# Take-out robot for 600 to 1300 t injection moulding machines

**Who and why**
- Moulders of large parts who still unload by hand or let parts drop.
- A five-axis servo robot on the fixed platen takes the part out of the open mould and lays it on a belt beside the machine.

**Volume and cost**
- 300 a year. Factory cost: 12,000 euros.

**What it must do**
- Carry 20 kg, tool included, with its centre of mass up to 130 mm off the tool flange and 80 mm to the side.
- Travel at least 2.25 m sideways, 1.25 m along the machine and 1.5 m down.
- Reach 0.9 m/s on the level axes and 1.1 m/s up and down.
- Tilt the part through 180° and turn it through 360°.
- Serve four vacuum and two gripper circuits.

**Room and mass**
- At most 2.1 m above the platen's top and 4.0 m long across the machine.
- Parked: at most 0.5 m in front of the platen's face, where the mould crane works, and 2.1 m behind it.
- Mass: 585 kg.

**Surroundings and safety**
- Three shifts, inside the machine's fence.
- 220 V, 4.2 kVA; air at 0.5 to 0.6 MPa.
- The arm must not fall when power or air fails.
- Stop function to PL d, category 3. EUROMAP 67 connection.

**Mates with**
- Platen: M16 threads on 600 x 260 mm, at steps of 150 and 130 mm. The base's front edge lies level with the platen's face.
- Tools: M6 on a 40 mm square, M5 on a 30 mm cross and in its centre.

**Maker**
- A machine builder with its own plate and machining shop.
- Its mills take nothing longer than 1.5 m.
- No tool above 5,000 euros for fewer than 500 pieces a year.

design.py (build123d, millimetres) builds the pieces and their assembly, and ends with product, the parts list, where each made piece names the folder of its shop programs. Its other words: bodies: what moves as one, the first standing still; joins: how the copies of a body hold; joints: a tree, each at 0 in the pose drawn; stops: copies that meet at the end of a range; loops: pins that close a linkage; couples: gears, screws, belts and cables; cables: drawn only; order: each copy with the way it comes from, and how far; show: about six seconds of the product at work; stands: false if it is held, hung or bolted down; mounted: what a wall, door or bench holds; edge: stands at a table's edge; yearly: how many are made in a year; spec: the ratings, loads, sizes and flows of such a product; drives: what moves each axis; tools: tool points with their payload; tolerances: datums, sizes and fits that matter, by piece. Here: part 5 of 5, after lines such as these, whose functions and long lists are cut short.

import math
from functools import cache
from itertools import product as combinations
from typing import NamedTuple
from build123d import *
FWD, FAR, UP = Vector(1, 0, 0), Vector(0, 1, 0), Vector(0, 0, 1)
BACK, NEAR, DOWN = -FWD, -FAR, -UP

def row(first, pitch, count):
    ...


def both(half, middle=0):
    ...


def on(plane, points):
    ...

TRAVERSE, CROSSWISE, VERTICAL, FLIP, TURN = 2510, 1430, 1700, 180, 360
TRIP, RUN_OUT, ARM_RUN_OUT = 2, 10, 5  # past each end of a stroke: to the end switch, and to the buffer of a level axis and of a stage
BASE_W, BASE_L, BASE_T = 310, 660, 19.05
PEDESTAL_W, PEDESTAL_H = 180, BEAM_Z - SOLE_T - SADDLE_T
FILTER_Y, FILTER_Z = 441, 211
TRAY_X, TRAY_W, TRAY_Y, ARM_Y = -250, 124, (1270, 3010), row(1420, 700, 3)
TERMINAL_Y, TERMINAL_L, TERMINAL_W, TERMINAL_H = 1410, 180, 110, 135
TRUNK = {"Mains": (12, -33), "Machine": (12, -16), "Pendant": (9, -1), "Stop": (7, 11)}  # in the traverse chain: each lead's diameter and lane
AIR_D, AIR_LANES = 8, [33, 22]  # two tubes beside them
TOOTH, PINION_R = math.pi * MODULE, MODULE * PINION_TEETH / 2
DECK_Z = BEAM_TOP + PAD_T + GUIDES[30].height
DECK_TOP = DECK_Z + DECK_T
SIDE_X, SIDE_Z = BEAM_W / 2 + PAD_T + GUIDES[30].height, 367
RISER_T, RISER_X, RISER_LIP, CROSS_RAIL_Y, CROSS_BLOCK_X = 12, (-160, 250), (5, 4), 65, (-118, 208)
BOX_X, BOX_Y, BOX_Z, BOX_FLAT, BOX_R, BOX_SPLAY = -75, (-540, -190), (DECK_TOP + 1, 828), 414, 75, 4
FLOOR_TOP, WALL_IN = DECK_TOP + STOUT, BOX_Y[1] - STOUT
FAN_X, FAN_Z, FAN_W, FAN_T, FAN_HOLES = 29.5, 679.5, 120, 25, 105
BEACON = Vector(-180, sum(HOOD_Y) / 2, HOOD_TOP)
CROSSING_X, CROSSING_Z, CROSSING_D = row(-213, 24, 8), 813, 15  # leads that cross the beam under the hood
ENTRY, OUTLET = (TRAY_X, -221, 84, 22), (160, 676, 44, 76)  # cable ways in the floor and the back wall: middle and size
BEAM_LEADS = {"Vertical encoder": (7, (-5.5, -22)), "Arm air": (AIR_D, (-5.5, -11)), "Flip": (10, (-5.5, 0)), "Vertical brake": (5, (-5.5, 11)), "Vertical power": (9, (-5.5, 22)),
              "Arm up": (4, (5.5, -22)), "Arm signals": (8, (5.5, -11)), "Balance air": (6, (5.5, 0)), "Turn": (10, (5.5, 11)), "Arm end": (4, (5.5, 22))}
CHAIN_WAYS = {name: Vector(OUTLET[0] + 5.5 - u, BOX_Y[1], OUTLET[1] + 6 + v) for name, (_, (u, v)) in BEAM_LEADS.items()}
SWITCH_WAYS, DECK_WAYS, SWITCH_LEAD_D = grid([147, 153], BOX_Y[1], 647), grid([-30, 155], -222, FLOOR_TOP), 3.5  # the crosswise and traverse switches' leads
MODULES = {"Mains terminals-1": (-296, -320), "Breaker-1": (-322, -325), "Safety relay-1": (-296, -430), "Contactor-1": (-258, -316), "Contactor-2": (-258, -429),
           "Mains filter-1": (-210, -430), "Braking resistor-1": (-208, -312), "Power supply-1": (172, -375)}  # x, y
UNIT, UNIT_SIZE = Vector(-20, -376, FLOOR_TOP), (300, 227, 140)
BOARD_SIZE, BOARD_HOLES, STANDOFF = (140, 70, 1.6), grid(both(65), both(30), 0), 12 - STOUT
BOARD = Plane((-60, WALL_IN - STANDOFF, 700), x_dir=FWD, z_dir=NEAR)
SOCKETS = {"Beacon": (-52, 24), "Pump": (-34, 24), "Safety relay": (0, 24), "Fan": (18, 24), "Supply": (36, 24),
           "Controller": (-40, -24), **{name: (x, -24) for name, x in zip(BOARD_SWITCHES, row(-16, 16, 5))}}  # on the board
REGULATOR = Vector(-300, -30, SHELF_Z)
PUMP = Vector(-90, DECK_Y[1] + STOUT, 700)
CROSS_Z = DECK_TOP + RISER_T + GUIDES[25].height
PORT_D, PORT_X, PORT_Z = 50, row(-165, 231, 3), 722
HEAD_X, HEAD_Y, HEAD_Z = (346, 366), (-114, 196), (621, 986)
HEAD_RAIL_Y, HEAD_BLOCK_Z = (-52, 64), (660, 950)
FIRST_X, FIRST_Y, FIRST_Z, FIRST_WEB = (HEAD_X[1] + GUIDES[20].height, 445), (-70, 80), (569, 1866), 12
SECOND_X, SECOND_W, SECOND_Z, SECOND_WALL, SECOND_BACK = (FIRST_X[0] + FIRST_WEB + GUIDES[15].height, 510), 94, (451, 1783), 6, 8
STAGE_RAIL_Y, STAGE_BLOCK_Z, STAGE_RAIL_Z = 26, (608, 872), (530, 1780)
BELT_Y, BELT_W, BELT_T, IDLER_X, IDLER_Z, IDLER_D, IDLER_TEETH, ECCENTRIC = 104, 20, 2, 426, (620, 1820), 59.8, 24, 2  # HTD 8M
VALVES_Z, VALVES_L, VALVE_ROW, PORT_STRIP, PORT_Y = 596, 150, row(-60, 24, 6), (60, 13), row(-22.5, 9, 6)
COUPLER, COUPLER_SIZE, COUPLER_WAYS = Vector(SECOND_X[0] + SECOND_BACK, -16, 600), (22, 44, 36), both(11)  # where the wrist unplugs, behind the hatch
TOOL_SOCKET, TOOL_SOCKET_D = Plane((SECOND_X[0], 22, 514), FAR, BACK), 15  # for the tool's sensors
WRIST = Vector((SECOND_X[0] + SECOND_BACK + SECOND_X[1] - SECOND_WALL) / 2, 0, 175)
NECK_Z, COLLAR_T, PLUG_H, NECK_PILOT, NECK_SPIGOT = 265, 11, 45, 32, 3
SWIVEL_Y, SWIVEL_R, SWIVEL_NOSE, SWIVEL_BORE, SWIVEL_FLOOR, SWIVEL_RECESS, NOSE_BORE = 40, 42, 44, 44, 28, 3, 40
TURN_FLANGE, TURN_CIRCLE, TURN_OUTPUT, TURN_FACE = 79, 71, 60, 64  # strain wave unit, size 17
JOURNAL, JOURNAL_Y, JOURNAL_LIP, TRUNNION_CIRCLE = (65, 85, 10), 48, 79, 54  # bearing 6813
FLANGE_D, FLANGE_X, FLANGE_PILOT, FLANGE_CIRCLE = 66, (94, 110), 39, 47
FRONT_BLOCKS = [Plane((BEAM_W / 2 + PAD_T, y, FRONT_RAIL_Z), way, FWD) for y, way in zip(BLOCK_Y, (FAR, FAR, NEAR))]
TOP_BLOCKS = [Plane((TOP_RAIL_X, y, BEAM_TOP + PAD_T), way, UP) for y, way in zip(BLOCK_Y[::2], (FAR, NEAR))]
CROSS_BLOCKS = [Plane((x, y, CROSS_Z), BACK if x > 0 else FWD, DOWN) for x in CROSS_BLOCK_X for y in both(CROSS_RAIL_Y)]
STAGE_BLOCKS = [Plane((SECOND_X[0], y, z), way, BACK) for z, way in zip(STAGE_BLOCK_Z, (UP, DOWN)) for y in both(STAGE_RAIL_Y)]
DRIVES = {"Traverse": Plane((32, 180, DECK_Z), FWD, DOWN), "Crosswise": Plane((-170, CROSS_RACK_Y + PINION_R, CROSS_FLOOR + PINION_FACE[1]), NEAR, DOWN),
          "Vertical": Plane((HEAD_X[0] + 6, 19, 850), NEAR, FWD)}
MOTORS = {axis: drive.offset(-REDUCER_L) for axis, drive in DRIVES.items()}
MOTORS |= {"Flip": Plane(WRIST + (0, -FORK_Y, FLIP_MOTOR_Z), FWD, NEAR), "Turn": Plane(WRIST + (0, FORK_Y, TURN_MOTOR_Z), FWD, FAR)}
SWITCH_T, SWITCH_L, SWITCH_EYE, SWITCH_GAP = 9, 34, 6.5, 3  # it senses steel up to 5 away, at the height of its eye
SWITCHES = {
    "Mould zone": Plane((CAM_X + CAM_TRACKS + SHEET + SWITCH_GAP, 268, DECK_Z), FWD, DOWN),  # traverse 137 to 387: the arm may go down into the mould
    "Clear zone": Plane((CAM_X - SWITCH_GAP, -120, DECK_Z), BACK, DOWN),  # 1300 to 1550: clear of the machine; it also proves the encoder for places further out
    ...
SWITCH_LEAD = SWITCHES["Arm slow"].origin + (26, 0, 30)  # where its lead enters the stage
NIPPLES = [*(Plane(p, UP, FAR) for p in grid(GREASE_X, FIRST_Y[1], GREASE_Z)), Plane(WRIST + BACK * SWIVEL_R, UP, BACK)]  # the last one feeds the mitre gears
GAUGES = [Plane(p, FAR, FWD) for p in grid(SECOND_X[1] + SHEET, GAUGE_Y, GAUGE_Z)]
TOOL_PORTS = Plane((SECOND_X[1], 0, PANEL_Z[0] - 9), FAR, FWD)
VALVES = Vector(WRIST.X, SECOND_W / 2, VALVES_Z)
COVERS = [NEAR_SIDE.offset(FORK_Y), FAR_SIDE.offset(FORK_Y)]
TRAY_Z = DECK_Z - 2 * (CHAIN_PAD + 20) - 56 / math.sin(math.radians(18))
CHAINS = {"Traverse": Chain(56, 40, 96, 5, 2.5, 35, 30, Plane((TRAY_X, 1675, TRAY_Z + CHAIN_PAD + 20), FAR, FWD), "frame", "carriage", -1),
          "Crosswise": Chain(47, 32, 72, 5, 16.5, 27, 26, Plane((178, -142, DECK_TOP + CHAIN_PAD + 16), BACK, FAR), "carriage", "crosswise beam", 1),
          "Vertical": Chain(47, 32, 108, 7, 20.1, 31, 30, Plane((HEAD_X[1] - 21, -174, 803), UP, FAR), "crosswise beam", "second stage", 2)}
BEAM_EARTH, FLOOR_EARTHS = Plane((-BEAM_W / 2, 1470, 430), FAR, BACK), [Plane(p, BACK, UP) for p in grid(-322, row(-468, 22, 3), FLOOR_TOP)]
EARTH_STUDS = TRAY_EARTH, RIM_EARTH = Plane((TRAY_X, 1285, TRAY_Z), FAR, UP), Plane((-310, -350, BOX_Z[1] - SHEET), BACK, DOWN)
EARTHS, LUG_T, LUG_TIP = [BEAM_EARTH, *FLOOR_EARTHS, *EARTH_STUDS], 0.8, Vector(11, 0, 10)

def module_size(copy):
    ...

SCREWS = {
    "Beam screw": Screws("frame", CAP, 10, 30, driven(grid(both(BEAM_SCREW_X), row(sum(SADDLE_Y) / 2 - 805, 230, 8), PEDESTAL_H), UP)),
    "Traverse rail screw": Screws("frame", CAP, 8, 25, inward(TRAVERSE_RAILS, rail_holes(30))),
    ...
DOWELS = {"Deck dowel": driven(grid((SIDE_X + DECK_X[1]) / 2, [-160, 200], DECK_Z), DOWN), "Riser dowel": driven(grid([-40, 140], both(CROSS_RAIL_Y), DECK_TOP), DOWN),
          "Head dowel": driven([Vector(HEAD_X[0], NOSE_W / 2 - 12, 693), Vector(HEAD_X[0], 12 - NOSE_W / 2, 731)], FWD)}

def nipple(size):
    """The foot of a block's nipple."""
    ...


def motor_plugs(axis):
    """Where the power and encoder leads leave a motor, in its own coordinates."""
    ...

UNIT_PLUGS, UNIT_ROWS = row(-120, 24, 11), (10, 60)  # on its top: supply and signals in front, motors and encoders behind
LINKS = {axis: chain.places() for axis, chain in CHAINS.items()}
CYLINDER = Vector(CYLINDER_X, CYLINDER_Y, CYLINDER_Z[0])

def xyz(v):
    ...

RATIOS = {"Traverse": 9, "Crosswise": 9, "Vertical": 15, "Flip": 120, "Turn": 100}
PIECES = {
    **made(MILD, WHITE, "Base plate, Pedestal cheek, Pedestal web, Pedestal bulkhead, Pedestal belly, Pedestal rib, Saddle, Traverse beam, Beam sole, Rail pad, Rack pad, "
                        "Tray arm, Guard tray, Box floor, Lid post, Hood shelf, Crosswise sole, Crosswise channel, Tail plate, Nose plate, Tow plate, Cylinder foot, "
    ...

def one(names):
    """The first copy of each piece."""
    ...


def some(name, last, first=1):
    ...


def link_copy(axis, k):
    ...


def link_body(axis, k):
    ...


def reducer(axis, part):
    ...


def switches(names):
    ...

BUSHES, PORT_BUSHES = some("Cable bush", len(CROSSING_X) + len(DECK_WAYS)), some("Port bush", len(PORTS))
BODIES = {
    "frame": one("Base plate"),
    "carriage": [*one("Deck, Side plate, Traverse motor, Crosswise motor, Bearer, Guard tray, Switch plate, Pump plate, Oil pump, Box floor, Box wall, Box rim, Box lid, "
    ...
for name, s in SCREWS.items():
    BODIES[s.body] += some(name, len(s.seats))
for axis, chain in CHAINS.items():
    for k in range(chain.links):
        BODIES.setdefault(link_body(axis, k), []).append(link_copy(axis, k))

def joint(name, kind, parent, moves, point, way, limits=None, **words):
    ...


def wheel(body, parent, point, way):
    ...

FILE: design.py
def chain_pin(axis, k):
    """The hinge ahead of link k."""
    chain = CHAINS[axis]
    limits, way = (-3, 180 / chain.bend + 4.5) if k in (1, chain.links - 1) else both(40), 1 if k < chain.joined else -1
    parent, moves = (link_body(axis, k - 1), link_body(axis, k))[::way]
    return joint(f"{axis.lower()} pin {k}", "hinge", parent, moves, LINKS[axis][k].origin, chain.plane.z_dir * way, [round(limit - chain.angles()[k], 2) for limit in limits], limp=True)


DRIVE_ON = {"Traverse": "carriage", "Crosswise": "carriage", "Vertical": "crosswise beam"}
TRAVELS = {"traverse": [-RUN_OUT, TRAVERSE + RUN_OUT], "crosswise": [-RUN_OUT, CROSSWISE + RUN_OUT],
           **dict.fromkeys(("vertical", "telescope"), [-ARM_RUN_OUT, VERTICAL / 2 + ARM_RUN_OUT])}  # from buffer to buffer
JOINTS = [
    joint("traverse", "slide", "frame", "carriage", FRONT_BLOCKS[1].origin, FAR, TRAVELS["traverse"]),
    joint("crosswise", "slide", "carriage", "crosswise beam", (sum(CROSS_BLOCK_X) / 2, 0, CROSS_Z), FWD, TRAVELS["crosswise"]),
    joint("vertical", "slide", "crosswise beam", "first stage", (FIRST_X[0], sum(HEAD_RAIL_Y) / 2, sum(HEAD_BLOCK_Z) / 2), DOWN, TRAVELS["vertical"]),
    joint("telescope", "slide", "first stage", "second stage", (SECOND_X[0], 0, sum(STAGE_BLOCK_Z) / 2), DOWN, TRAVELS["telescope"]),
    joint("flip", "hinge", "second stage", "swivel", WRIST, FAR, [0, FLIP]),
    joint("turn", "hinge", "swivel", "flange", WRIST + FWD * TURN_FACE, FWD, both(TURN / 2)),
    *(wheel(f"{axis.lower()} pinion", DRIVE_ON[axis], drive.origin, drive.z_dir) for axis, drive in DRIVES.items()),
    *(wheel(f"{axis.lower()} rotor", DRIVE_ON.get(axis, "second stage"), motor.origin, motor.z_dir if axis in DRIVES else FAR) for axis, motor in MOTORS.items()),
    *(wheel(body, "first stage", (IDLER_X, BELT_Y, z), FAR) for body, z in zip(("lower idler", "upper idler"), IDLER_Z)),
    wheel("flip input", "second stage", COVERS[0].origin, FAR),
    wheel("spindle", "swivel", WRIST + FAR * JOURNAL_Y, FAR),
    wheel("turn input", "swivel", WRIST + FWD * SWIVEL_NOSE, FWD),
    *(chain_pin(axis, k) for axis, chain in CHAINS.items() for k in [*range(1, chain.joined), *range(chain.links - 1, chain.joined, -1)]),
]
PER_MM = math.degrees(1 / PINION_R)
COUPLES = [
    *({"follows": f"{axis.lower()} pinion", "drive": axis.lower(), "ratio": sign * PER_MM, "between": [f"Pinion-{k}", f"{axis} rack-1"]}
      for k, (axis, sign) in enumerate(zip(DRIVES, (1, -1, 1)), 1)),
    *({"follows": f"{axis.lower()} rotor", "drive": f"{axis.lower()} pinion", "ratio": RATIOS[axis], "between": [reducer(axis, "input"), reducer(axis, "output")], "unit": True} for axis in DRIVES),
    {"follows": "lower idler", "drive": "vertical", "ratio": math.degrees(2 / IDLER_D), "between": ["Belt clamp-1", "Idler-1"], "belt": "Doubling belt-1"},
    {"follows": "upper idler", "drive": "lower idler", "between": ["Idler-2", "Idler-1"], "belt": "Doubling belt-1"},
    {"follows": "telescope", "drive": "lower idler", "between": ["Idler-1", "Belt clamp-2"], "belt": "Doubling belt-1"},
    {"follows": "flip input", "drive": "flip", "ratio": -RATIOS["Flip"], "between": one("Flip input, Flip output"), "unit": True},
    {"follows": "flip rotor", "drive": "flip input", "between": ["Flip pulley-2", "Flip pulley-1"], "belt": "Flip belt-1"},
    {"follows": "turn input", "drive": "turn", "ratio": -RATIOS["Turn"], "between": one("Turn input, Turn output"), "unit": True},
    {"follows": "spindle", "drive": "turn input", "ratio": -1, "between": ["Mitre gear-2", "Mitre gear-1"]},
    {"follows": "turn rotor", "drive": "spindle", "between": ["Turn pulley-2", "Turn pulley-1"], "belt": "Turn belt-1"},
]
STRIKES = [("traverse", 0, "Buffer-1", "Striker-1"), ("traverse", 1, "Buffer-2", "Striker-2"), ("crosswise", 0, "Buffer-4", "Anvil-2"), ("crosswise", 1, "Buffer-3", "Anvil-1"),
           ("vertical", 0, "Arm buffer-1", "Head plate-1"), ("vertical", 1, "Arm buffer-2", "Head plate-1"), ("telescope", 1, "Arm buffer-3", "Belt anchor-1")]
CHEEKS = some("Pedestal cheek", 2)
JOINS = [  # MIG fillet welds, but TIG on the box and the chain guide
    *([cheek, copy, "weld"] for cheek in CHEEKS for copy in one("Base plate, Pedestal web, Pedestal bulkhead, Pedestal belly, Pedestal rib, Saddle")),
    *(["Traverse beam-1", copy, "weld"] for copy in [*some("Beam sole", 2), *some("Rail pad", 2), "Rack pad-1", *some("Lifting pad", 2)]),
    *(["Crosswise channel-1", copy, "weld"] for copy in one("Crosswise sole, Tail plate, Nose plate, Nose doubler, Tow plate")),
    *(["Nose plate-1", copy, "weld"] for copy in one("Crosswise sole, Nose doubler")),
    *(["Box rim-1", copy, "weld"] for copy in ["Box wall-1", *some("Lid post", 4)]),
    ["Guide front-1", "Chain guide-1", "weld"],  # along the whole outside corner, dressed flush
    ["Earth stud-1", "Chain tray-1", "press"], ["Earth stud-2", "Box rim-1", "press"],
    *([copy, "Box floor-1", "press"] for copy in some("Standoff", 4)),
    *([f"Idler bearing outer-{k}", f"Idler-{(k + 1) // 2}", "press"] for k in range(1, 5)),
    *([copy, "Trunnion-1", "press"] for copy in [*some("Spindle bearing outer", 2), "Journal inner-1"]),
    *([copy, "Spindle-1", "press"] for copy in some("Spindle bearing inner", 2)),
    ["Journal outer-1", "Wrist fork-1", "press"],
    *([reducer(axis, "input"), f"{axis} rotor-1", "clamp"] for axis in DRIVES),
    *([copy, "Switch panel-1", "snap"] for copy in some("Vacuum switch", 4)),
    *([copy, "Box floor-1", "snap"] for copy in BUSHES + one("Floor entry, Wall entry")),
    *([copy, "Crosswise channel-1", "snap"] for copy in PORT_BUSHES),
    *([copy, "Second stage-1", "snap"] for copy in one("Tool ports, Tool socket")),
    *([copy, holder, "press"] for name, holder in zip(DOWELS, one("Side plate, Deck, Head plate")) for copy in some(name, len(DOWELS[name]))),
    ["Flange dowel-1", "Tool flange-1", "press"],
]


# ---------------------------------------------------------------- product: order of assembly
def put(copies, way=None, travel=60):
    return [{"put": one(copies) if isinstance(copies, str) else copies, **({"from": xyz(way), "travel": travel} if way else {})}]


def group(name, way, travel, *parts):
    """What is built on the bench first, and then put in as one."""
    return [{"group": name, "steps": sum(parts, [])}, *put([f"@{name}"], way, travel)]


def screw(*names, only=None):
    """One step for each way in which the screws of a set are driven."""
    out = []
    for name in names:
        ways = {}
        for k, (_, way) in enumerate(SCREWS[name].seats, 1):
            if not only or k in only:
                ways.setdefault(tuple(xyz(-way)), []).append(f"{name}-{k}")
        out += [step for way, copies in ways.items() for step in put(copies, way, SCREWS[name].length + 2)]
    return out


def servo(axis):
    return [f"{axis} motor-1", f"{axis} rotor-1"]


def reducer_unit(axis):
    return put([reducer(axis, part) for part in ("case", "output", "input")])


def fit_motor(axis):
    return put(servo(axis), -DRIVES[axis].z_dir) + screw(f"{axis} motor screw", f"{axis} hub screw")


def fit_pinion(axis, k):
    return put([f"Pinion-{k}"], DRIVES[axis].z_dir) + put([f"Pinion washer-{k}"], DRIVES[axis].z_dir) + screw(f"{axis} pinion screw")


def lay_chain(axis):
    """The links are sprung onto one another's pins."""
    return [{"put": [link_copy(axis, k) for k in range(first, CHAINS[axis].links - 1, 2)], "in_place": "opened"} for first in (1, 2)]


def earth(*points):
    """Lock washer and lug on each of these earth points."""
    return [step for part in ("lock washer", "lug") for step in put([f"Earth {part}-{EARTHS.index(p) + 1}" for p in points], points[0].z_dir, 20)]


def wind(belt):
    """An endless belt is looped over its two loose wheels, which then go on their shafts together; it stands here as wound"""
    return [{"put": one(belt), "in_place": "wound"}]


def bearing(name, k, way):
    return put([f"{name} inner-{k}", f"{name} outer-{k}"], way)


def wrist_drive(axis, way):
    """The motor goes in with its lead plugged on and drawn up through the neck."""
    return (group(f"{axis.lower()} motor", way, 130, put(f"{axis} motor plate"), put(servo(axis), -way), screw(f"{axis} motor screw")) + screw(f"{axis} plate screw")
            + group(f"{axis.lower()} belt", way, 60, put(some(f"{axis} pulley", 2)), wind(f"{axis} belt")) + screw(f"{axis} motor set screw"))


ORDER = sum([
    put("Base plate"), put(CHEEKS[:1], UP), put("Pedestal web, Pedestal bulkhead, Pedestal rib", FWD, 200), put("Pedestal belly", FWD, 200), put(CHEEKS[1:], FWD), put("Saddle", UP),
    group("beam", UP, 60, put("Traverse beam"), put(some("Beam sole", 2), DOWN), put("Rail pad", FWD), put(["Rail pad-2", "Rack pad-1", *some("Lifting pad", 2)], UP)), screw("Beam screw"),
    put("Traverse rail", FWD), put(["Traverse rail-2", "Traverse rack-1", *some("Traverse cam", 2)], UP), screw("Traverse rail screw", "Traverse rack screw", "Cam screw"),
    put([*some("Tray arm", 3), *some("End dog", 2)], BACK), screw("Tray arm screw", "Traverse dog screw"), earth(BEAM_EARTH), screw("Beam earth screw"),
    group("tray", UP, 60, put("Chain tray"), put("Earth stud", DOWN), earth(TRAY_EARTH), put("Earth nut", UP)), screw("Tray screw"), put("Terminal box, Traverse chain end", UP),
    screw("Terminal box screw", "Traverse anchor screw"), put("Filter regulator", BACK), screw("Filter screw"),
    put(some("Traverse block", 5), NEAR, 620), put("Side plate", FWD), screw("Front block screw"), put(some("Deck dowel", 2), UP),
    group("deck", UP, 120, put("Deck"), put(some("Riser dowel", 4), UP), put("Striker", NEAR), put(["Striker-2"], FAR), put("Switch post", DOWN), screw("Striker screw", "Switch post screw"),
          put(switches("Mould zone, Clear zone, Traverse end"), DOWN), screw("Traverse switch screw"), put(["Traverse chain end-2"], DOWN), screw("Traverse tow screw"),
          group("traverse drive", DOWN, 160, reducer_unit("Traverse"), put("Drive mount", DOWN), screw("Traverse reducer screw"), fit_pinion("Traverse", 1)),
          put(some("Mount washer", 4), UP, 20), screw("Traverse mount screw"), fit_motor("Traverse"), put("Bearer", BACK), screw("Bearer screw"),
          put([*some("Short guard post", 2), *some("Long guard post", 2)], DOWN), put("Guard tray", DOWN), screw("Guard screw")),
    screw("Top block screw", "Deck screw"),
    put("Stop nut plate", NEAR, 130), put(["Stop nut plate-2"], FAR, 130),
    group("near stop", NEAR, 120, put("Traverse stop"), put("Buffer", FAR)), group("far stop", UP, 60, put(["Traverse stop-2"]), put(["Buffer-2"], NEAR)), screw("Stop screw"),
    put("End cap", NEAR, 100), put(["End cap-2"], FAR, 100), screw("End cap screw"), lay_chain("Traverse"),
    put([*some("Riser", 2), "Anvil-1"], UP), group("nose anvil", UP, 60, put(["Anvil-2"]), put(switches("Crosswise end"), FAR), screw("Anvil switch screw")),
    screw("Riser screw", "Anvil screw"), put(some("Crosswise block", 4), UP), screw("Nose block screw", "Tail block screw"),
    group("crosswise switch", NEAR, 60, put("Switch plate"), put(switches("Crosswise zone"), FAR), screw("Crosswise switch screw")), screw("Switch plate screw"),
    put("Crosswise chain end", UP), screw("Crosswise anchor screw"),
    group("crosswise beam", FWD, 2000, put("Crosswise sole"), put("Crosswise channel", UP), put("Tail plate", BACK), put("Nose plate", FWD), put("Tow plate, Nose doubler", UP),
          put(PORT_BUSHES[:3], NEAR), put(PORT_BUSHES[3:], FAR), put(some("End dog", 4, 3), DOWN), screw("Crosswise dog screw"),
          put(some("Crosswise rail", 2), DOWN), put("Crosswise rack", UP), screw("Crosswise rail screw", "Crosswise rack screw"), put("Crosswise cam", NEAR), screw("Crosswise cam screw")),
    group("tail stop", DOWN, 60, put("Stop hanger"), put(["Buffer-3"], FWD)), group("nose stop", FWD, 120, put(["Stop hanger-2"]), put(["Buffer-4"], BACK)), screw("Hanger screw"),
    put(some("Drive stand", 2), UP),
    group("crosswise drive", UP, 60, reducer_unit("Crosswise"), put(["Drive mount-2"], DOWN), screw("Crosswise reducer screw"), fit_pinion("Crosswise", 2), fit_motor("Crosswise")),
    put(some("Mount washer", 8, 5), UP, 20), screw("Crosswise mount screw"), put("Pinion guard", FAR, 30), screw("Pinion guard screw"),
    group("pump", FAR, 60, put("Pump plate"), put("Oil pump", FAR), screw("Pump screw")), screw("Pump plate screw"),
    put(["Crosswise chain end-2"], DOWN), screw("Crosswise tow screw"), lay_chain("Crosswise"),
    group("arm", FWD, 360, put("Head plate"), put(some("Head dowel", 2), BACK), put(switches("Arm up, Arm end"), FWD), screw("Head switch screw"),
          group("vertical drive", BACK, 60, reducer_unit("Vertical"), fit_pinion("Vertical", 3)), screw("Vertical reducer screw"), fit_motor("Vertical"),
          group("chain guide", NEAR, 200, put("Chain guide"), put("Guide front", FWD), put("Vertical chain end", FAR, 130), screw("Vertical anchor screw")), screw("Chain guide screw"),
          group("telescope", FWD, 100, put("First stage"), put(some("Stage block", 4), FWD), screw("Stage block screw"),
                put(some("First rail", 2), BACK), screw("First rail screw"), put(some("Head block", 4), DOWN, 460), put(some("Idler axle", 2), FAR),
                group("idlers", FAR, 60, put(some("Idler", 2)), *(bearing("Idler bearing", k, FAR) for k in range(1, 5)), wind("Doubling belt")),
                put(some("Axle washer", 2), FAR), screw("Axle screw"), put(some("Grease nipple", 4), FAR), put(some("Arm dog", 2), BACK), screw("Arm dog screw"),
                group("catch", FWD, 60, put("Catch block"), put(["Arm buffer-3"], UP)), screw("Catch screw"),
                group("second stage", UP, 1400, put("Second stage"), put(some("Second rail", 2), BACK), screw("Second rail screw"), put("Wrist coupler", DOWN, 200), screw("Coupler screw"),
                      group("valves", FAR, 60, put("Valve hatch"), put("Valve block", NEAR), screw("Valve screw")), screw("Hatch screw")),
                put("Vertical rack", BACK), screw("Vertical rack screw"),  # once the stage blocks have settled on their rails and are pulled tight
                put("Anchor nut plate", UP, 160), put("Belt anchor", FWD, 100), screw("Belt anchor screw"), put("Stage cap", UP), screw("Stage cap screw"),
                put(["Belt clamp-2"], FAR), screw("Stage clamp screw"), put("Stage flag", NEAR), screw("Flag screw")),
          screw("Head block screw"), put("Belt spacer, Belt clamp", FAR, 120), screw("Head clamp screw"),
          put("Cylinder foot", FAR), screw("Cylinder foot screw", only=(1, 3)), put("Balance cylinder, Piston rod", UP, 130), put("Cylinder nut", DOWN, 120),
          put("Cylinder steady", UP, 680), screw("Cylinder foot screw", only=(2, 4)),
          group("crown", UP, 60, put("Crown plate"), put(["Arm buffer-2"], DOWN)), screw("Crown plate screw"),
          group("foot", DOWN, 130, put("Foot plate"), put("Foot block", UP), screw("Foot block screw"), put("Arm buffer", UP)), screw("Foot plate screw"), put("Rod nut", DOWN)),
    screw("Head screw"),
    put("Belt shroud", FWD, 100), screw("Shroud screw"), put(switches("Arm slow"), FWD), screw("Arm switch screw"), put("Tool socket", BACK, 30),
    put("Switch panel, Tool ports", FWD), screw("Panel screw"), *(put([f"Vacuum switch-{k}", f"Switch display-{k}"], FWD) for k in range(1, 5)),
    put(some("Bracket post", 5), FWD), group("chain bracket", FWD, 100, put("Chain bracket"), put(["Vertical chain end-2"], BACK), screw("Vertical tow screw")),
    screw("Bracket screw"), lay_chain("Vertical"),
    group("wrist", DOWN, 100, put("Wrist fork"), put("Wrist plug", UP), screw("Neck screw"), put("Swivel", DOWN, 120),
          put("Flip reducer, Flip output, Flip input", NEAR), screw("Flip reducer screw", "Swivel screw"),
          group("trunnion", FAR, 60, put("Trunnion"), put("Journal inner, Journal outer", NEAR),
                group("spindle", FAR, 60, put("Spindle"), bearing("Spindle bearing", 2, NEAR)),  # a sleeve on the outer ring presses it in
                bearing("Spindle bearing", 1, NEAR),  # the ram bears on both rings, and a stepped anvil backs spindle and trunnion
                put(["Mitre gear-2"], NEAR), screw("Spindle mitre set screw")), screw("Trunnion screw"),
          group("turn unit", FWD, 60, put("Turn reducer, Turn output, Turn input"), put("Mitre gear", BACK), screw("Turn mitre set screw")), screw("Turn reducer screw"),
          put("Zero block", FWD), screw("Zero block screw"), group("flange", FWD, 60, put("Tool flange"), put("Flange dowel", BACK)), screw("Flange screw"),
          put(["Grease nipple-5"], BACK), put("Pointer post", UP), put("Zero pointer", UP, 10), screw("Pointer screw"),
          wrist_drive("Flip", NEAR), screw("Flip input set screw"), wrist_drive("Turn", FAR), screw("Spindle set screw"),
          put("Wrist cover", NEAR), put(["Wrist cover-2"], FAR), screw("Wrist cover screw")), screw("Plug screw"),
    group("box floor", UP, 60, put("Box floor"), put([*some("Standoff", 4), *BUSHES[:-2], "Wall entry-1"], FAR), put(["Floor entry-1", *BUSHES[-2:]], UP),
          put("Relay board", NEAR), screw("Board screw"), put("Hood shelf", FAR), screw("Shelf screw")),
    screw("Floor screw"), put(["Drive unit-1", *MODULES], UP, 260), earth(*FLOOR_EARTHS), screw("Drive unit screw", "Module screw", "Earth screw"),
    group("box cover", UP, 260, put("Box wall"), put("Box rim", UP), put([*some("Lid post", 4), "Earth stud-2"], UP), earth(RIM_EARTH), put(["Earth nut-2"], DOWN),
          put("Fan", FAR), screw("Fan screw")), screw("Wall screw"),
    put("Box lid", UP), screw("Lid screw"), put("Balance regulator", UP), screw("Regulator screw"),
    group("hood", UP, 130, put("Hood"), put("Beacon", UP), screw("Beacon screw")), screw("Hood screw"),
], [])

# ---------------------------------------------------------------- product: one take-out cycle
def show(*poses, beat=0.11):
    frames, last, before = [], (0,) * 5, {}
    for pose in poses:
        beats = max(abs(b - a) for a, b in zip(last[:3], pose[:3]))
        for k in range(1, beats + 1):
            move = {name: a + (b - a) * k / beats for name, a, b in zip(("flip", "turn"), last[3:], pose[3:])}
            for (axis, chain), a, b in zip(CHAINS.items(), last, pose):
                rolled = a + max(-k, min(k, b - a)) - 1 + math.copysign(chain.start, chain.per_mm) % 1
                move[axis.lower()] = travel = max(0, rolled) * 2 * chain.pitch / abs(chain.per_mm)
                move |= {f"{axis.lower()} pin {i}": now - drawn for i, (now, drawn) in enumerate(zip(chain.angles(travel), chain.angles()))
                         if 1 < i < chain.links - 3 and i != chain.joined}
            frames.append({"move": {name: round(v, 3) for name, v in move.items() if abs(v - before.get(name, 0)) > 1e-6}, "seconds": beat, "steady": True})
            before = move
        last = pose
    return frames


# ---------------------------------------------------------------- product: cables and tubes
def bends(body, corners, radius):
    """Points and directions along a run whose corners are rounded."""
    corners = [Vector(c) for c in corners]
    ways = [(b - a).normalized() for a, b in zip(corners, corners[1:])]
    points = [(corners[0], ways[0])]
    for corner, before, after in zip(corners[1:], ways, ways[1:]):
        reach = radius * math.tan(math.radians(before.get_angle(after)) / 2)
        points += [(corner - before * reach, before), (corner + after * reach, after)]
    return [[body, xyz(p), xyz(way)] for p, way in [*points, (corners[-1], ways[-1])]]


def in_link(axis, k, lane):
    """Where a lane (toward the inside of the loop, across) passes the middle of a link."""
    return LINKS[axis][k].from_local_coords((CHAINS[axis].pitch / 2, *lane))


def lead(d, finish, *legs):
    """A leg is a body with the corners of its run, or an axis with a lane in its chain."""
    through = []
    for name, *rest in legs:
        if name in CHAINS:
            through += [[link_body(name, k), xyz(in_link(name, k, *rest)), xyz(LINKS[name][k].x_dir)] for k in range(1, CHAINS[name].links - 1)]
        else:
            through += bends(name, rest, 3.2 * d)
    return {"d": d, "finish": finish, "through": through}


def arch(a, b, z):
    return [a, (a.X, a.Y, z), (b.X, b.Y, z), b]


def terminal(copy, end, aside=0):
    (x, y), (_, length, height) = MODULES[copy], module_size(copy)
    return Vector(x + aside, y + end * (length / 2 - 8), FLOOR_TOP + 0.7 * height)


def lug(point):
    return point.offset(LUG_T).from_local_coords(LUG_TIP)


def plug(k, back=True):
    return UNIT + (UNIT_PLUGS[k], UNIT_ROWS[back], UNIT_SIZE[2] + 8)


def from_board(socket, z, y=-232):
    """Out of a socket of the relay board, and up or down to z."""
    p = BOARD.from_local_coords((*SOCKETS[socket], BOARD_SIZE[2]))
    return [p, (p.X, y, p.Z), (p.X, y, z)]


def to_box(d, finish, across, start, *end):
    """From the frame through the traverse chain and up into the control box."""
    lane = (0, across)
    last = in_link("Traverse", -1, lane)
    riser = Vector(last.X, ENTRY[1], last.Z)
    return lead(d, finish, ("frame", *start, in_link("Traverse", 0, lane)), ("Traverse", lane), ("carriage", last, riser, (riser.X, riser.Y, Vector(end[0]).Z), *end))


def from_filter(k):
    x, port = -150 - 15 * k, Vector(-PEDESTAL_W / 2 - 33 - 18 * k, FILTER_Y + 50, FILTER_Z - 50)
    lane = in_link("Traverse", 0, (0, AIR_LANES[k]))
    return [port, port + FAR * 110, (x, port.Y + 330, 400), (x, 1515, 400), (lane.X, 1620, lane.Z)]


def in_port(k, name):
    """Where a lead passes port k of the beam; the lanes close up into a bundle in its upper part, which passes over the leads from the control box."""
    u, v = BEAM_LEADS[name][1]
    return PORT_X[k] - 0.72 * v, PORT_Z - u + (3 if u > 0 else 9 * (abs(v) == 11))


def to_beam(name, start, k, side, *onward):
    """The legs from the control box, down into the open end link of the crosswise chain, through it into the beam, and out of port k."""
    lane, (x, _, z) = BEAM_LEADS[name][1], CHAIN_WAYS[name]
    first, last, y = in_link("Crosswise", 0, lane), in_link("Crosswise", -1, lane), -243 + lane[1] / 2
    (x_in, z_in), (x_out, _) = in_port(0, name), in_port(k, name)
    return [("carriage", *start, (x, y, Vector(start[-1]).Z), (x, y, z), (x, first.Y, z), (x, first.Y, first.Z), first + BACK * 30), ("Crosswise", lane),
            ("crosswise beam", last, (-255, last.Y, last.Z), (x_in, last.Y, z_in), (x_in, lane[1], z_in), (x_out, lane[1], z_in), (x_out, side * 130, z_in), *onward)]


def from_unit(k, back=True):
    return [plug(k, back), plug(k, back) + UP * 40]


def to_vertical_motor(name, finish, k, socket, aside=0):
    end = MOTORS["Vertical"].from_local_coords(motor_plugs("Vertical")[socket]) + (aside, -13, 0)
    return lead(BEAM_LEADS[name][0], finish, *to_beam(name, from_unit(k), 1, -1, (end.X, -130, end.Z), end))


def tail(switch):
    """Where a switch's lead leaves it."""
    return SWITCHES[switch].from_local_coords((SWITCH_L, 0, SWITCH_T / 2))


def to_head_switch(name, k, z, *near):
    """Round the head plate's far edge at z, and along its face."""
    end, edge = tail(name), HEAD_Y[1] + 12
    return lead(BEAM_LEADS[name][0], DATA, *to_beam(name, from_unit(k, False), 2, 1, (HEAD_X[0] - 20, edge, z), (end.X, edge, z), *((end.X, *p) for p in near), end))


def to_arm(name, finish, across, start, entry, *end):
    """On through the vertical chain and the bracket into the second stage; entry is (y, z) in its window."""
    first, last = in_link("Vertical", 0, (0, across)), in_link("Vertical", -1, (0, across))
    return lead(BEAM_LEADS[name][0], finish, *to_beam(name, start, 2, -1, (first.X, first.Y, 736), first), ("Vertical", (0, across)),
                ("second stage", last, (last.X, last.Y, 1448 - across / 2), (last.X, *entry), (Vector(end[0]).X, *entry), *end))


def coupler_socket(k, way):
    return COUPLER + (COUPLER_SIZE[0] / 2, COUPLER_WAYS[k], way * (COUPLER_SIZE[2] / 2 + 12))


def to_valves(x, y):
    """Down the second stage to the top of the valve block, with a bow that lets the hatch come off."""
    return [(x, 12, 950), (x, 12, 880), (x + 4, -30, 810), (x, y, 740), (x, y, VALVES_TOP)]


def to_wrist_motor(axis, k, *below):
    """From the coupler down through the neck."""
    start, y, end = coupler_socket(k, -1), COUPLER_WAYS[k] / 2, MOTORS[axis].from_local_coords(motor_plugs(axis)[0]) + (-1, 0, 9)
    return lead(8, POWER, ("second stage", start, start + DOWN * 14, (WRIST.X, y, SECOND_Z[0] + PLUG_H + 14), (WRIST.X, y, 416), *below, end))


def from_deck(switch, k, aside, z, *under):
    """From the relay board down through floor and deck, and under the deck to a switch."""
    x, y, _ = DECK_WAYS[k] + FWD * aside
    return lead(SWITCH_LEAD_D, DATA, ("carriage", *from_board(switch, z, -248), (x, y, z), (x, y, UNDER_DECK), *under, tail(switch)))


def over_beam(k, *onward):
    """From the drive unit under the hood to a motor on the far side."""
    return ("carriage", plug(k), (CROSSING_X[3 + k], plug(k).Y, CROSSING_Z), *onward)


def oil_line(k, guide, size):
    """From the pump's outlet k down past the deck's far edge, and over or under the deck to a block's nipple."""
    start, end = PUMP + (40, 12, 5 * k - 13), guide.from_local_coords(nipple(size) + FWD * size / 3)
    x, before = start.X + 14 + 5 * k, end + guide.x_dir * 22
    if guide.z_dir == FWD:  # round the beam's edge, behind the side plate
        z, lane = DECK_TOP + 5 * (k - 6), SIDE_X - 5 * (9 - k)
        run = [(x, start.Y, z), (lane, start.Y, z), (lane, start.Y, 500), (lane, before.Y, 500), before]
    else:
        run = [(x, start.Y, end.Z), (x, before.Y, end.Z), *[before] * (size == 30)]
    return lead(4, OIL, ("carriage", start, (x, start.Y, start.Z), *run, end))


def grease_line(guide, outside):
    """From a stage block along the web, and through the cell to its nipple."""
    start = guide.from_local_coords(nipple(15) + FWD * 5)
    return lead(4, OIL, ("first stage", start, (start.X, start.Y, outside.origin.Z), outside.origin + NEAR * 6))


POWER, DATA, AIR, EARTH, OIL = "black rubber", "dark grey rubber", "#30363d plastic", "#7a9a2a plastic", "#b9b28f plastic"
CROSS_PLUGS, TRAVERSE_PLUGS = (on(MOTORS[axis], motor_plugs(axis)) for axis in ("Crosswise", "Traverse"))
OILED = [*((guide, 30) for guide in TOP_BLOCKS[::-1]), *((CROSS_BLOCKS[k], 25) for k in (1, 0, 2, 3)), *((guide, 30) for guide in FRONT_BLOCKS[::-1])]
VALVES_TOP, UNDER_DECK = VALVES_Z + VALVE_ROW[-1] + 9, DECK_Z - SWITCH_T / 2
TRUNK_ENDS = {"Mains": (POWER, terminal("Mains terminals-1", 1), 715), "Machine": (DATA, plug(2, False), 792), "Pendant": (DATA, plug(4, False), 803),
              "Stop": (DATA, terminal("Safety relay-1", 1, -6), 745)}
MAINS_LINKS = [(terminal("Mains terminals-1", -1, 5), terminal("Contactor-1", 1, -8), 702), (terminal("Contactor-1", -1), terminal("Contactor-2", 1), 700),
               (terminal("Contactor-2", -1), terminal("Mains filter-1", -1), 700), (terminal("Mains filter-1", 1), plug(0, False), 775),
               (terminal("Mains terminals-1", -1, -5), terminal("Breaker-1", 1), 690)]

# Electrics
# 220 V, 19 A: main switch and 25 A breaker in the terminal box, 3G4 chain cable (30 A), then 4 mm2 wires by terminals, two contactors in series and the mains filter to the drive unit.
#   A 6 A breaker guards the 0.75 mm2 branch to the 24 V supply.
# Earth: from the terminal box to beam and tray; by the chain cable to the mains terminals, and on to the 24 V supply and the box's floor;
#   from the floor to the box's rim, and by the filter to the drive unit; from there to each motor by its lead.
# 24 V, 10 A, from the supply ahead of the contactors. 3 A go by the relay board's 4 A fuse to fan, beacon, pump, switches, controller, valves, safety relay and contactor coils.
#   2 A go by a 1.5 mm2 lead and two of the safety relay's contacts in series to the drive unit's five brake outputs.
# Stop (category 1; PL d, category 3): the pendant's button and the machine's EUROMAP 67 stop lie in series in two channels, and come by a lead of their own to the safety relay.
#   It orders a quick stop at once (0.11 s from full speed). After 0.2 s it opens both safe torque off inputs, both contactors and the brakes' 24 V, whatever the controller does,
#   and the springs close all five brakes, as they do without power and in the sling. It resets only if the mirror contacts of both contactors have closed.
# Traverse (peak 16 A) and crosswise (13 A) motors: a 4G1.5 lead with the brake pair and an encoder lead each, from the drive unit over the beam under the hood.
#   Their plugs at the drive unit have spring terminals, and go on after the leads are through the bushes.
# Vertical motor (5.3 A, peak 16 A): a screened 4G1 lead, a brake lead and an encoder lead, through the crosswise chain. Each chain bends at 7.5 diameters of its thickest lead or more.
# Flip (5 A) and turn (3 A) motors: one hybrid lead each for power, brake and encoder, through the crosswise and vertical chains to the coupler, and a short one from there.
# Arm lead: valves, four vacuum switches, the tool's socket and the slow switch, from the drive unit's I/O. The head's two switches have a lead each; the carriage's five go by the relay board.
# Air, 6 bar: one tube to the valve block, one by the balance regulator to the cylinder. Each vacuum switch has a pilot tube from its ejector.
#   Six tubes go to the tool's ports: four for vacuum, and one for each gripper, whose spring opens it; double-acting grippers would take two more
# Oil: one tube from the pump to each traverse and crosswise block. Head blocks, racks and mitre gears are greased by hand;
#   so are the stage blocks, by tubes from four nipples on the first stage's far side, which lie open once the arm is down.
CABLES = [
    *(to_box(TRUNK[name][0], finish, TRUNK[name][1], [(TRAY_X + TRUNK[name][1], TERMINAL_Y + TERMINAL_L / 2 + 18, TRAY_Z + 24)], (end.X, end.Y, z), end)
      for name, (finish, end, z) in TRUNK_ENDS.items()),
    to_box(AIR_D, AIR, AIR_LANES[1], from_filter(1), (CROSSING_X[1], -275, 745), (CROSSING_X[1], -275, CROSSING_Z), (CROSSING_X[1], REGULATOR.Y, CROSSING_Z), (REGULATOR.X + 36, REGULATOR.Y, CROSSING_Z)),
    *(lead(4.5, POWER, ("carriage", *arch(a + FWD * pole, b + FWD * pole, z + pole))) for a, b, z in MAINS_LINKS for pole in both(2.5)),
    *(lead(d, finish, ("carriage", *arch(a, b, z))) for d, finish, a, b, z in (
        (6, POWER, terminal("Braking resistor-1", 1), plug(1, False), 780), (6, POWER, terminal("Breaker-1", -1), terminal("Power supply-1", -1), 806),
        (7, POWER, terminal("Power supply-1", 1, 10), terminal("Safety relay-1", 1, 7), 812), (8, DATA, terminal("Safety relay-1", -1, -6), plug(5, False), 790),
        (5, DATA, terminal("Safety relay-1", -1, 2), terminal("Contactor-1", -1, -16), 735), (5, DATA, terminal("Safety relay-1", -1, 8), terminal("Contactor-2", -1, 16), 725),
        (4.5, EARTH, terminal("Mains terminals-1", 1, -9), lug(FLOOR_EARTHS[2]), 725), (4.5, EARTH, terminal("Mains filter-1", -1, 14), lug(FLOOR_EARTHS[0]), 742),
        (4.5, EARTH, terminal("Mains filter-1", 1, 14), plug(0, False) + NEAR * 8, 768), (4, EARTH, terminal("Mains terminals-1", 1, 9), terminal("Power supply-1", -1, 10), 819),
        (4, EARTH, lug(FLOOR_EARTHS[1]), lug(RIM_EARTH), 760))),
    lead(4, EARTH, ("frame", (TRAY_X + TERMINAL_W / 2, lug(BEAM_EARTH).Y, lug(BEAM_EARTH).Z), lug(BEAM_EARTH))),
    lead(4, EARTH, ("frame", (TRAY_X, TERMINAL_Y - TERMINAL_L / 2, TRAY_Z + 35), (TRAY_X, lug(TRAY_EARTH).Y, TRAY_Z + 35), lug(TRAY_EARTH))),
    *(lead(5, DATA, ("carriage", *from_board(socket, z), (end.X, end.Y, z), end)) for socket, z, end in (
        ("Supply", 770, terminal("Power supply-1", 1)), ("Controller", 798, plug(3, False)), ("Safety relay", 765, terminal("Safety relay-1", 1)),
        ("Fan", 795, Vector(FAN_X, BOX_Y[0] + 14, FAN_Z + FAN_W / 2)))),
    lead(5, DATA, ("carriage", *from_board("Beacon", 775), (CROSSING_X[2], -245, 775), (CROSSING_X[2], -245, CROSSING_Z), (CROSSING_X[2], BEACON.Y, CROSSING_Z), BEACON)),
    lead(5, DATA, ("carriage", *from_board("Pump", 770), (CROSSING_X[5], -270, 770), (CROSSING_X[5], -270, CROSSING_Z), (CROSSING_X[5], PUMP.Y + 50, CROSSING_Z), (CROSSING_X[5], PUMP.Y + 50, PUMP.Z + 78))),
    from_deck("Mould zone", 1, 0, 625, (163, -190, UNDER_DECK), (163, tail("Mould zone").Y, UNDER_DECK)),
    from_deck("Clear zone", 0, 2, 632, (-15, tail("Clear zone").Y, UNDER_DECK)),
    from_deck("Traverse end", 0, -2, 625, (-22, -60, UNDER_DECK + 2), (-185, -60, UNDER_DECK + 2), (-185, 0, UNDER_DECK), tail("Traverse end") + BACK * 15),
    lead(SWITCH_LEAD_D, DATA, ("carriage", *from_board("Crosswise zone", SWITCH_WAYS[0].Z, -222), *((SWITCH_WAYS[0].X, y, z) for y, z in (
        (-222, SWITCH_WAYS[0].Z), (-170, SWITCH_WAYS[0].Z), (-120, 664), (-95, 664))), SWITCHES["Crosswise zone"].from_local_coords((29, -8, 5)))),
    lead(SWITCH_LEAD_D, DATA, ("carriage", *from_board("Crosswise end", SWITCH_WAYS[1].Z, -228), *((SWITCH_WAYS[1].X, y, z) for y, z in (
        (-228, SWITCH_WAYS[1].Z), (-102, SWITCH_WAYS[1].Z), (-102, 608))), (125, -70, 608), (125, -28, 612), (125, 23, 612), SWITCHES["Crosswise end"].from_local_coords((17.5, 8, 4)))),
    *(lead(d, finish, over_beam(k, (CROSSING_X[3 + k], 90, CROSSING_Z), (end.X + 2, 90, end.Z), end + (2, -13, 0)))
      for d, finish, k, end in ((7, DATA, 0, CROSS_PLUGS[1]), (11, POWER, 1, CROSS_PLUGS[0]))),
    *(lead(d, finish, over_beam(k, (CROSSING_X[3 + k], 130, CROSSING_Z), (CROSSING_X[3 + k], end.Y, end.Z - 2), end + (-13, 0, -2)))
      for d, finish, k, end in ((11, POWER, 3, TRAVERSE_PLUGS[0]), (7, DATA, 4, TRAVERSE_PLUGS[1]))),
    to_vertical_motor("Vertical power", POWER, 6, 0, -4), to_vertical_motor("Vertical brake", POWER, 5, 0, 6), to_vertical_motor("Vertical encoder", DATA, 7, 1),
    to_head_switch("Arm up", 6, 795, (77, 795), (77, tail("Arm up").Z)), to_head_switch("Arm end", 7, tail("Arm end").Z),
    to_arm("Flip", POWER, -27, from_unit(8), (8, 1385), coupler_socket(1, 1)), to_wrist_motor("Flip", 1, (WRIST.X + 30, 24, 392), (WRIST.X + 38, 28, 335)),
    to_arm("Turn", POWER, -9, from_unit(9), (-5, 1392), coupler_socket(0, 1)), to_wrist_motor("Turn", 0, (WRIST.X + 26, -30, 396)),
    to_arm("Arm signals", DATA, 9, from_unit(10), (4, 1412), *to_valves(WRIST.X - 12, 21)),
    {**(tube := to_arm("Arm air", AIR, 27, [(40, -245, 760)], (15, 1400), *to_valves(WRIST.X - 12, 30))),
     "through": to_box(AIR_D, AIR, AIR_LANES[0], from_filter(0), (-130, -245, 760), (-100, -245, 760))["through"] + tube["through"]},
    lead(6, AIR, *to_beam("Balance air", [(REGULATOR.X, REGULATOR.Y - 22, CROSSING_Z), (REGULATOR.X, -100, CROSSING_Z), (CROSSING_X[0], -100, CROSSING_Z), (CROSSING_X[0], -215, CROSSING_Z),
                                          (-150, -215, 800), (60, -215, 800)], 2, 1, (PORT_X[2], 235, CYLINDER.Z + 24), CYLINDER + (0, 73, 24), CYLINDER + (0, 32, 24))),
    *(lead(6, AIR, ("second stage", (x, VALVES.Y - 30, VALVES_Z + z), (x, bow, VALVES_Z + z), (x, bow, VALVES_TOP + 17), (WRIST.X, y, TOOL_PORTS.origin.Z - 33),
                    (WRIST.X, y, TOOL_PORTS.origin.Z), TOOL_PORTS.origin + (-14, y, 0)))
      for (bow, x), z, y in zip(combinations((-35, -27), row(WRIST.X - 2, 7, 3)), VALVE_ROW, PORT_Y[::-1])),
    *(lead(4, finish, ("second stage", *((WRIST.X + 4.5 * (k % 4), 27 + 5 * (k // 4), z) for z in (VALVES_TOP, 742)), (WRIST.X - 2, p.Y, p.Z - 26), (WRIST.X - 2, p.Y, p.Z), p + BACK * 24))
      for k, (p, finish) in enumerate((gauge.origin + FAR * aside, finish) for gauge in GAUGES for aside, finish in ((-5, DATA), (5, AIR)))),
    lead(4, DATA, ("second stage", TOOL_SOCKET.origin + FWD * (SECOND_BACK + 3), TOOL_SOCKET.origin + FWD * 30, TOOL_SOCKET.origin + (30, 0, 13))),
    lead(3, DATA, ("second stage", *((SWITCH_LEAD.X, y, SWITCH_LEAD.Z + z) for y, z in ((-55, -22), (-55, 0), (-25, 0))), *to_valves(WRIST.X - 5, 32))),
    *(oil_line(k, *oiled) for k, oiled in enumerate(OILED)),
    *(grease_line(*pair) for pair in zip(STAGE_BLOCKS, NIPPLES)),
]

product = {
    "name": "Five-axis servo take-out robot for injection moulding machines",
    "yearly": 300,
    "pieces": PIECES,
    "bodies": BODIES,
    "joins": JOINS,
    "joints": JOINTS,
    "stops": [{"joint": name, "at": TRAVELS[name][end], "between": between} for name, end, *between in STRIKES],
    "loops": [{"between": [link_body(axis, chain.joined - 1), link_body(axis, chain.joined)], "at": xyz(LINKS[axis][chain.joined].origin), "axis": xyz(chain.plane.z_dir)}
              for axis, chain in CHAINS.items()],
    "couples": COUPLES,
    # Slides: the motor's torque through its reducer and the 60 pinion, less 6% of losses. Wrist: what the strain wave units bear; their motors give as much or more.
    "drives": [{"joint": "traverse", "by": servo("Traverse"), "rated": 900, "peak": 2700, "speed": 1050, "brake": True},
               {"joint": "crosswise", "by": servo("Crosswise"), "rated": 680, "peak": 2040, "speed": 1050, "brake": True},
               {"joint": "vertical", "by": servo("Vertical"), "rated": 1510, "peak": 4500, "speed": 630, "brake": True},
               {"joint": "flip", "by": servo("Flip"), "rated": 52, "peak": 113, "speed": 180, "brake": True},
               {"joint": "turn", "by": servo("Turn"), "rated": 24, "peak": 54, "speed": 180, "brake": True, "with": "flip"}],
    "tools": [{"on": "Tool flange-1", "at": xyz(WRIST + FWD * FLANGE_X[1]), "payload_kg": 20}],
    "tolerances": {"together": [["Deck", "Side plate"], ["Deck", "Riser"], ["Head plate", "Nose plate"]]},  # the dowels' holes are drilled through both once the axes are square, and reamed in that setting
    "cables": CABLES,
    "order": ORDER,
    "show": show((3, 8, 1, 0, 0), (3, 8, 14, 0, 0), (3, 9, 14, 0, 0), (3, 8, 14, 0, 0), (3, 8, 1, 0, 0), (14, 4, 1, 90, 90), (14, 4, 9, 90, 90)),
    "stands": False,
    "mounted": ["Base plate-1"],
    "edge": [1, 0, BASE_W / 2],
    "spec": {"grams": 585000, "size": [2270, 3552, 1904.5], "volts": 220, "watts": 4200, "mates": [["Base plate-1", "holes 150"], ["Tool flange-1", "M6"], ["Tool flange-1", "M5"]]},
}
